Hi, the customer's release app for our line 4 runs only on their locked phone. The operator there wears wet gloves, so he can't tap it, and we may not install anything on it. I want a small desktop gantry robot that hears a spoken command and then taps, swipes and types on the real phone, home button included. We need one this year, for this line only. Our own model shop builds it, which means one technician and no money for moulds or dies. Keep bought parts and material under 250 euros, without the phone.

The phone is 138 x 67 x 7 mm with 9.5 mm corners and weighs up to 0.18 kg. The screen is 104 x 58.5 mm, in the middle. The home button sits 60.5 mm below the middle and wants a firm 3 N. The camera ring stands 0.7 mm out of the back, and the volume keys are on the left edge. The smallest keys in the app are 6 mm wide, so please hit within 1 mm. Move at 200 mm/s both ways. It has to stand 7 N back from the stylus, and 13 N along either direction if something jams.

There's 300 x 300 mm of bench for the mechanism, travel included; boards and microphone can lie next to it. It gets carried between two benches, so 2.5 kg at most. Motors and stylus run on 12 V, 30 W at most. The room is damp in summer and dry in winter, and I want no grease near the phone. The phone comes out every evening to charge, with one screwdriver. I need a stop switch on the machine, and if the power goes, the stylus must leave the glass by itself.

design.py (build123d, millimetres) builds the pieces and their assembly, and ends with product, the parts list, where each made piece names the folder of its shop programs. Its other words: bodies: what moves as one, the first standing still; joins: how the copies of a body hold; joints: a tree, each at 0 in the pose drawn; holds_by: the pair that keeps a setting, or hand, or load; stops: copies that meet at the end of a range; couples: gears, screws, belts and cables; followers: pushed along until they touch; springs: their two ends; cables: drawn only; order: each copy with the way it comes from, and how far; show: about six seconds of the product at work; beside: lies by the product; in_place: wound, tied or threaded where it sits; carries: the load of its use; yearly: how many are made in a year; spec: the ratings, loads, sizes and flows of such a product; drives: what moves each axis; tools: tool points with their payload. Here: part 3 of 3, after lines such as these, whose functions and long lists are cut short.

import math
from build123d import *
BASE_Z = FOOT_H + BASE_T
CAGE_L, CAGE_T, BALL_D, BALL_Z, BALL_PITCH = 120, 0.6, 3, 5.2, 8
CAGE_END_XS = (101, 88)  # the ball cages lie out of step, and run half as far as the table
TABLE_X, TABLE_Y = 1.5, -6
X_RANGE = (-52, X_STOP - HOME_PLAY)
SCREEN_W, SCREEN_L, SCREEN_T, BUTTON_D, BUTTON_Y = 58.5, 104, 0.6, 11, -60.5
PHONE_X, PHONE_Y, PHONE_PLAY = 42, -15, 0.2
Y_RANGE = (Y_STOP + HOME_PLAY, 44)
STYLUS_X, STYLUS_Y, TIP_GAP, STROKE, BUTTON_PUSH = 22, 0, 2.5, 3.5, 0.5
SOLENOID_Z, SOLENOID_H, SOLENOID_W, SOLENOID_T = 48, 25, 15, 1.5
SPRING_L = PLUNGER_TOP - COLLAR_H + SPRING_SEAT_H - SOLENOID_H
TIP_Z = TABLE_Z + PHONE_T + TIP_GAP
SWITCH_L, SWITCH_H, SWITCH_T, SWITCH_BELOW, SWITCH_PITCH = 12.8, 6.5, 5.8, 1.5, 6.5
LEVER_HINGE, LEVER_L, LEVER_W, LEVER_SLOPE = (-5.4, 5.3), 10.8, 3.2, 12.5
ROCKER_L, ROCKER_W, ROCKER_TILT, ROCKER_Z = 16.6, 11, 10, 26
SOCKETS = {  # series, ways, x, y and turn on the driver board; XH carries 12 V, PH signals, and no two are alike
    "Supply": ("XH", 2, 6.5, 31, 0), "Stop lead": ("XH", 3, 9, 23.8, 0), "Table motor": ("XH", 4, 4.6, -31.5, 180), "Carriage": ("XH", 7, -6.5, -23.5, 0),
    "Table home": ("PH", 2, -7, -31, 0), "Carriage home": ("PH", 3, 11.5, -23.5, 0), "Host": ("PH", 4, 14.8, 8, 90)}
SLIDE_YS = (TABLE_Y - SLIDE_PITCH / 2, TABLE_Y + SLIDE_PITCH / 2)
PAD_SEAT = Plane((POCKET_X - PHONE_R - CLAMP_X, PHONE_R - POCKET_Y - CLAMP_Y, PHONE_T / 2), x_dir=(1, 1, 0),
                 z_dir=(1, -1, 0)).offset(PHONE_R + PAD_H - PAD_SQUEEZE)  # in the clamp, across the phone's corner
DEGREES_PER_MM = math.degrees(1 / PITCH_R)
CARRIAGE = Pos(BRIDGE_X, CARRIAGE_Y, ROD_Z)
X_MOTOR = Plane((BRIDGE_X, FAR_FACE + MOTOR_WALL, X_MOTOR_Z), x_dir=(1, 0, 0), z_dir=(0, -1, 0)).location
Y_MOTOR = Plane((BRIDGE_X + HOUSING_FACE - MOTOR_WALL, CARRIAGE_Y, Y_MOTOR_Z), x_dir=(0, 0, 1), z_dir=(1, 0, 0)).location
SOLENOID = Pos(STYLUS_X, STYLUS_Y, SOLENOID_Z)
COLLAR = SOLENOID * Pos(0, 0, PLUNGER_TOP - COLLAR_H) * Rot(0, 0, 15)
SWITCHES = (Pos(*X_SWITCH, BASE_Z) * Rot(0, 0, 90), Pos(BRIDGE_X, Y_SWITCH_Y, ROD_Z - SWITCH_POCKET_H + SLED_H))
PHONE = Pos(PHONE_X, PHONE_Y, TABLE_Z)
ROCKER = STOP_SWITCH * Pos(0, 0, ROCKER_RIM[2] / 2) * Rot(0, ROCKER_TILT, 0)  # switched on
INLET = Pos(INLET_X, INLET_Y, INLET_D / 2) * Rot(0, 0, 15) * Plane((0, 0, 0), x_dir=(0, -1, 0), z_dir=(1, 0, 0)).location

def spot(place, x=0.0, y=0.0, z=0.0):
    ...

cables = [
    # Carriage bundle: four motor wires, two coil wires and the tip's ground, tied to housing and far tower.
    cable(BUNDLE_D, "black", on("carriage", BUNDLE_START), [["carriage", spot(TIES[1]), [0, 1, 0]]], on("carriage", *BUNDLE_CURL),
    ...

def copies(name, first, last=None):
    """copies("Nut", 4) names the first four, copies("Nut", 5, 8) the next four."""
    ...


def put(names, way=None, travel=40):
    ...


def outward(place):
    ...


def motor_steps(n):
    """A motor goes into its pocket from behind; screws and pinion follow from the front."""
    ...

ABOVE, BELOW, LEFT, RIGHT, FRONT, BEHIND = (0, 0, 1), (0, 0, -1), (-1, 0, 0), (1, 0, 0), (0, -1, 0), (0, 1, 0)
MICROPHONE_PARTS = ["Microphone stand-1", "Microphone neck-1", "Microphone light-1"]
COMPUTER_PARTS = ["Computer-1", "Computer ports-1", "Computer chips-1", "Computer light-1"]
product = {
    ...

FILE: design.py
    "joins": [
        *[[foot, "Base-1", "glue"] for foot in copies("Foot", 4)], ["Clamp pad-1", "Corner clamp-1", "glue"],
        *[[dowel, "Base-1", "glue"] for dowel in copies("Dowel", 4)],
        # The inserts in the prints are knurled and melted in
        *[[insert, "Near tower-1", "press"] for insert in copies("Tower insert", 4)],
        *[[insert, "Far tower-1", "press"] for insert in copies("Tower insert", 5, 8)],
        *[[insert, "Carriage-1", "press"] for insert in copies("Insert", 8)], ["Sled insert-1", "Switch sled-1", "press"],
        ["Stylus tip-1", "Tip ferrule-1", "press"],
        ["Cable tie-1", "Far tower-1", "tie"], ["Cable tie-2", "Motor housing-1", "tie"],
        *[[f"{name} socket-1", "Driver board-1", "solder"] for name in SOCKETS],
        ["Stop switch-1", "Near tower-1", "snap"],
        *[[part, "Computer-1", "solder"] for part in COMPUTER_PARTS[1:]],
        # Plugs are held by their contact springs and come out by hand
        ["Header plug-1", "Computer chips-1", "press"], ["Audio plug-1", "Computer chips-1", "press"],
        ["Microphone plug-1", "Computer ports-1", "press"], ["Logic supply plug-1", "Computer ports-1", "press"],
        ["Power plug-1", "Power inlet-1", "press"],
    ],
    "joints": [
        {"name": "x", "type": "slide", "on": "frame", "moves": "table", "at": [TABLE_X, TABLE_Y, BASE_Z + BALL_Z], "axis": RIGHT, "range": X_RANGE},
        {"name": "y", "type": "slide", "on": "frame", "moves": "carriage", "at": spot(CARRIAGE), "axis": BEHIND, "range": Y_RANGE},
        {"name": "z", "type": "slide", "on": "carriage", "moves": "stylus", "at": spot(SOLENOID), "axis": BELOW, "range": [0, STROKE]},
        {"name": "x motor", "type": "hinge", "on": "frame", "moves": "table pinion", "at": spot(X_MOTOR), "axis": FRONT},
        {"name": "y motor", "type": "hinge", "on": "carriage", "moves": "carriage pinion", "at": spot(Y_MOTOR), "axis": RIGHT},
        *[{"name": f"{axis} home", "type": "hinge", "on": "frame", "moves": f"{body} switch lever", "at": spot(place, *LEVER_HINGE, SWITCH_T / 2),
           "axis": BELOW, "range": [0, 10.5]} for axis, body, place in zip("xy", ("table", "carriage"), SWITCHES)],
        *[{"name": f"{side} balls", "type": "slide", "on": "frame", "moves": f"{side} cage", "at": [x, y, BASE_Z + BALL_Z], "axis": RIGHT,
           "range": [end / 2 for end in X_RANGE]} for side, x, y in zip(("near", "far"), CAGE_END_XS, SLIDE_YS)],
        {"name": "stop", "type": "hinge", "on": "frame", "moves": "stop rocker", "at": spot(ROCKER), "axis": FRONT,
         "range": [0, 2 * ROCKER_TILT], "holds_by": ["Stop switch-1", "Stop switch rocker-1"]},
    ],
    "stops": [{"joint": "z", "at": 0, "between": ["Ferrule nut-1", "Solenoid frame-1"]},
              {"joint": "z", "at": STROKE, "between": ["Solenoid plunger-1", "Solenoid frame-1"]}],
    "couples": [{"follows": "x motor", "drive": "x", "ratio": DEGREES_PER_MM, "between": ["Pinion-1", "Table rack-1"]},
                {"follows": "y motor", "drive": "y", "ratio": -DEGREES_PER_MM, "between": ["Pinion-2", "Bridge rack-1"]},
                *[{"follows": f"{side} balls", "drive": "x", "ratio": 0.5, "between": [f"Slide cage-{k}", f"Slide runner-{k}"], "friction": True}
                  for k, side in enumerate(("near", "far"), 1)]],
    "followers": [{"joint": "x home", "between": ["Home switch lever-1", "Home dog-1"], "toward": -1},
                  {"joint": "y home", "between": ["Home switch lever-2", "Carriage-1"], "toward": -1}],
    "springs": [{"copy": "Return spring-1", "from": ["carriage", spot(SOLENOID, z=SOLENOID_H)], "to": ["stylus", spot(SOLENOID, z=SOLENOID_H + SPRING_L)]}],
    # At 1 A rms a stepper gives 0.10 N m running and 0.20 N m holding, on a pitch radius of 15; it is switched off between commands.
    # The solenoid's force rises along its stroke: these are mid-stroke values, at 6.4 W (25% duty) and 16 W (10%)
    # On the glass, 1 mm from closed, 1.6 W leaves 0.4 N after spring and weight; a full pulse of 0.15 s puts over 4 N on the home button.
    "drives": [{"joint": "x", "by": ["Stepper stator-1", "Stepper rotor-1"], "rated": 6.7, "peak": 13, "speed": 200},
               {"joint": "y", "by": ["Stepper stator-2", "Stepper rotor-2"], "rated": 6.7, "peak": 13, "speed": 200},
               {"joint": "z", "by": ["Solenoid coil-1", "Solenoid plunger-1"], "rated": 1.5, "peak": 3.1, "speed": 120}],
    "tools": [{"on": "Stylus tip-1", "at": [STYLUS_X, STYLUS_Y, TIP_Z], "payload_kg": 0},  # it presses, and carries nothing
              {"on": "Table-1", "at": spot(PHONE), "payload_kg": 0.18}],
    # Rails: 12 V 3 A from an adapter, by power plug and inlet to J1, through fuse F1 and, by J7, the stop switch to both drivers and the coil.
    #        3.3 V 30 mA from regulator U2, ahead of the stop switch, for controller U1 and the drivers' logic.
    #        5 V 2 A from a second adapter, by micro-USB to the computer, which feeds the microphone by USB.
    # Table motor: driver A1 (A4988, 1 A rms a phase), J2, four leads. Carriage motor: driver A2, J3 pins 1 to 4, carriage bundle.
    # Solenoid: MOSFET Q1 (1.3 A) with flyback diode D1, J3 pins 5 and 6, bundle and white leads. Tip ground: J3 pin 7.
    #        Resettable fuse F2 carries the 0.42 A hold and the short pulses, and opens within seconds on a coil that is left full on.
    # Home switches: inputs of U1, J5 and J6, two wires each.
    # Stop switch: it cuts motors and coil, and the spring lifts the tip. U1 reads the switched rail by R6 and R7: it drops the running
    #        command, disables the drivers, tells the computer, and moves again only on a new command, which begins by homing.
    # Computer: a software serial port on GPIO 12 and 16, with the ground pin between them, to U1 by J4, R8 and R9.
    "cables": cables,
    "beside": ["Microphone stand-1", "Computer-1", "Driver board-1", "Power inlet-1"],
    "order": [
        put("Base-1"), put(copies("Dowel", 4), ABOVE), put(copies("Foot", 4), BELOW),
        *[put([f"Slide channel-{k}", f"Slide cage-{k}", f"Slide runner-{k}"], ABOVE) for k in (1, 2)],
        put(copies("Slide screw", 4), ABOVE), put(copies("Slide nut", 4), BELOW),
        put(["Home switch-1", "Home switch lever-1"], ABOVE), put(copies("Switch screw", 2), ABOVE),
        {"group": "table", "steps": [
            put("Table-1"), put("Nut plate-1", BELOW), put(copies("Table screw", 5, 6), ABOVE), put("Table rack-1", ABOVE), put("Table rack sleeve-1", ABOVE),
            put(copies("Table rack screw", 2), ABOVE), put("Phone fence-1", ABOVE), put([*copies("Holder screw", 3), "Dog screw-1"], ABOVE),
            put(copies("Table nut", 5), BELOW), put("Home dog-1", BELOW), put("Dog nut-1", BELOW)]},
        put("@table", ABOVE), put(copies("Table screw", 4), ABOVE),
        {"group": "far tower", "steps": [put("Far tower-1"), put(copies("Tower insert", 5, 8), ABOVE), *motor_steps(1)]},
        {"group": "near tower", "steps": [put("Near tower-1"), put(copies("Tower insert", 4), ABOVE)]},
        put("@far tower", ABOVE, 60), put("@near tower", ABOVE, 80), put(copies("Tower screw", 8), BELOW),
        *[{"put": [f"Tower nut-{k}" for k in numbers], "path": [[0, 0, 30], [160 * side, 0, 0]]} for side, numbers in ((-1, (1, 2, 5, 6)), (1, (3, 4, 7, 8)))],
        {"group": "switch sled", "steps": [
            put("Switch sled-1"), put("Sled insert-1", BELOW), put(["Home switch-2", "Home switch lever-2"], ABOVE), put(copies("Switch screw", 3, 4), ABOVE)]},
        put("@switch sled", BEHIND), put("Sled screw-1", BELOW, 70), put(["Stop switch-1", "Stop switch rocker-1"], LEFT, 110),
        {"group": "carriage", "steps": [
            put("Carriage-1"), put(copies("Insert", 4), ABOVE), put(copies("Insert", 5, 6), RIGHT), put(copies("Insert", 7, 8), BELOW),
            put(copies("Plain bush", 3), BELOW), put("Bush keeper-1", BELOW), put(copies("Keeper screw", 2), BELOW),
            put(copies("Guide rod", 2), FRONT, 170), put("Near cap-1", FRONT), put("Far cap-1", BEHIND)]},
        put("@carriage", ABOVE, 60), put(copies("Cap screw", 4), ABOVE), put("Rack bar-1", ABOVE), put(copies("Bar screw", 2), ABOVE),
        put("Bridge rack-1", ABOVE), put("Bridge rack sleeve-1", ABOVE), put(copies("Bridge rack screw", 2), ABOVE),
        {"group": "carriage drive", "steps": [put("Motor housing-1"), *motor_steps(2)]},
        put("@carriage drive", ABOVE), put(copies("Housing screw", 4), ABOVE, 60),
        {"group": "stylus", "steps": [
            put(["Solenoid frame-1", "Solenoid coil-1", "Solenoid plunger-1"]), put("Ferrule nut-1", BELOW), put("Tip ferrule-1", BELOW), put("Stylus tip-1", BELOW),
            put("Return spring-1", ABOVE), put("Plunger collar-1", ABOVE), put("Collar screw-1", outward(COLLAR * Rot(0, 90, 0))),
            put("Stylus bracket-1", LEFT), put("Solder tag-1", LEFT), put(copies("Solenoid screw", 2), LEFT)]},
        put("@stylus", RIGHT, 130), put(copies("Bracket screw", 2), RIGHT, 130),
        {"put": ["Phone-1", "Phone screen-1"], "path": [[0, -4, 0], [0, 0, 2.2], [130, 0, 0]]},
        {"group": "corner clamp", "steps": [put("Corner clamp-1"), put("Clamp pad-1", tuple(-PAD_SEAT.z_dir))]},
        put("@corner clamp", tuple(PAD_SEAT.z_dir), 100), put(copies("Clamp screw", 2), ABOVE, 120),
        {"group": "driver board", "steps": [
            put("Driver board-1"), put([f"{name} socket-1" for name in SOCKETS], ABOVE), put(copies("Board spacer", 4), BELOW),
            put(copies("Board screw", 4), ABOVE)]},
        put("@driver board", ABOVE, 140), put([f"{name} plug-1" for name in SOCKETS], ABOVE, 140),
        {"put": copies("Cable tie", 2), "in_place": "tied"},
        {"group": "computer", "steps": [
            put(COMPUTER_PARTS), put(copies("Board spacer", 5, 8), BELOW), put(copies("Board screw", 5, 8), ABOVE), put("Header plug-1", ABOVE),
            put("Microphone plug-1", LEFT), put(["Logic supply plug-1", "Audio plug-1"], BEHIND)]},
        put("@computer", ABOVE, 140), put(MICROPHONE_PARTS, ABOVE, 140),
        put("Power inlet-1", ABOVE, 200), put("Power plug-1", outward(INLET), 200),
    ],
    "show": [
        {"move": {"x": X_RANGE[1], "y": Y_RANGE[0]}, "seconds": 0.8},
        {"move": {"x": STYLUS_X - PHONE_X, "y": PHONE_Y + BUTTON_Y}, "seconds": 0.5},
        {"move": {"z": TIP_GAP + BUTTON_PUSH}, "seconds": 0.15}, {"move": {"z": 0}, "seconds": 0.15},
        {"move": {"x": 3, "y": -56}, "seconds": 0.4},
        {"move": {"z": TIP_GAP}, "seconds": 0.15}, {"move": {"x": -46}, "seconds": 0.6}, {"move": {"z": 0}, "seconds": 0.15},
        *[step for x, y, seconds in ((-12, 30, 0.9), (-32, -42, 0.7), (-8, -54, 0.4))
          for step in ({"move": {"x": x, "y": y}, "seconds": seconds}, {"move": {"z": TIP_GAP}, "seconds": 0.12}, {"move": {"z": 0}, "seconds": 0.12})],
        {"move": {"x": 0, "y": 0}, "seconds": 0.6},
    ],
    "carries": [{"on": ["Table-1"], "newtons": 9}],  # the phone, and the stylus on its home button at full power
    "spec": {"grams": 1950,
             "volts": 12, "watts": 30,
             "loads": [{"on": "Stylus bracket-1", "newtons": 7, "way": ABOVE, "at": spot(SOLENOID)},
                       {"joint": "x", "newtons": 13}, {"joint": "y", "newtons": 13}]},
}
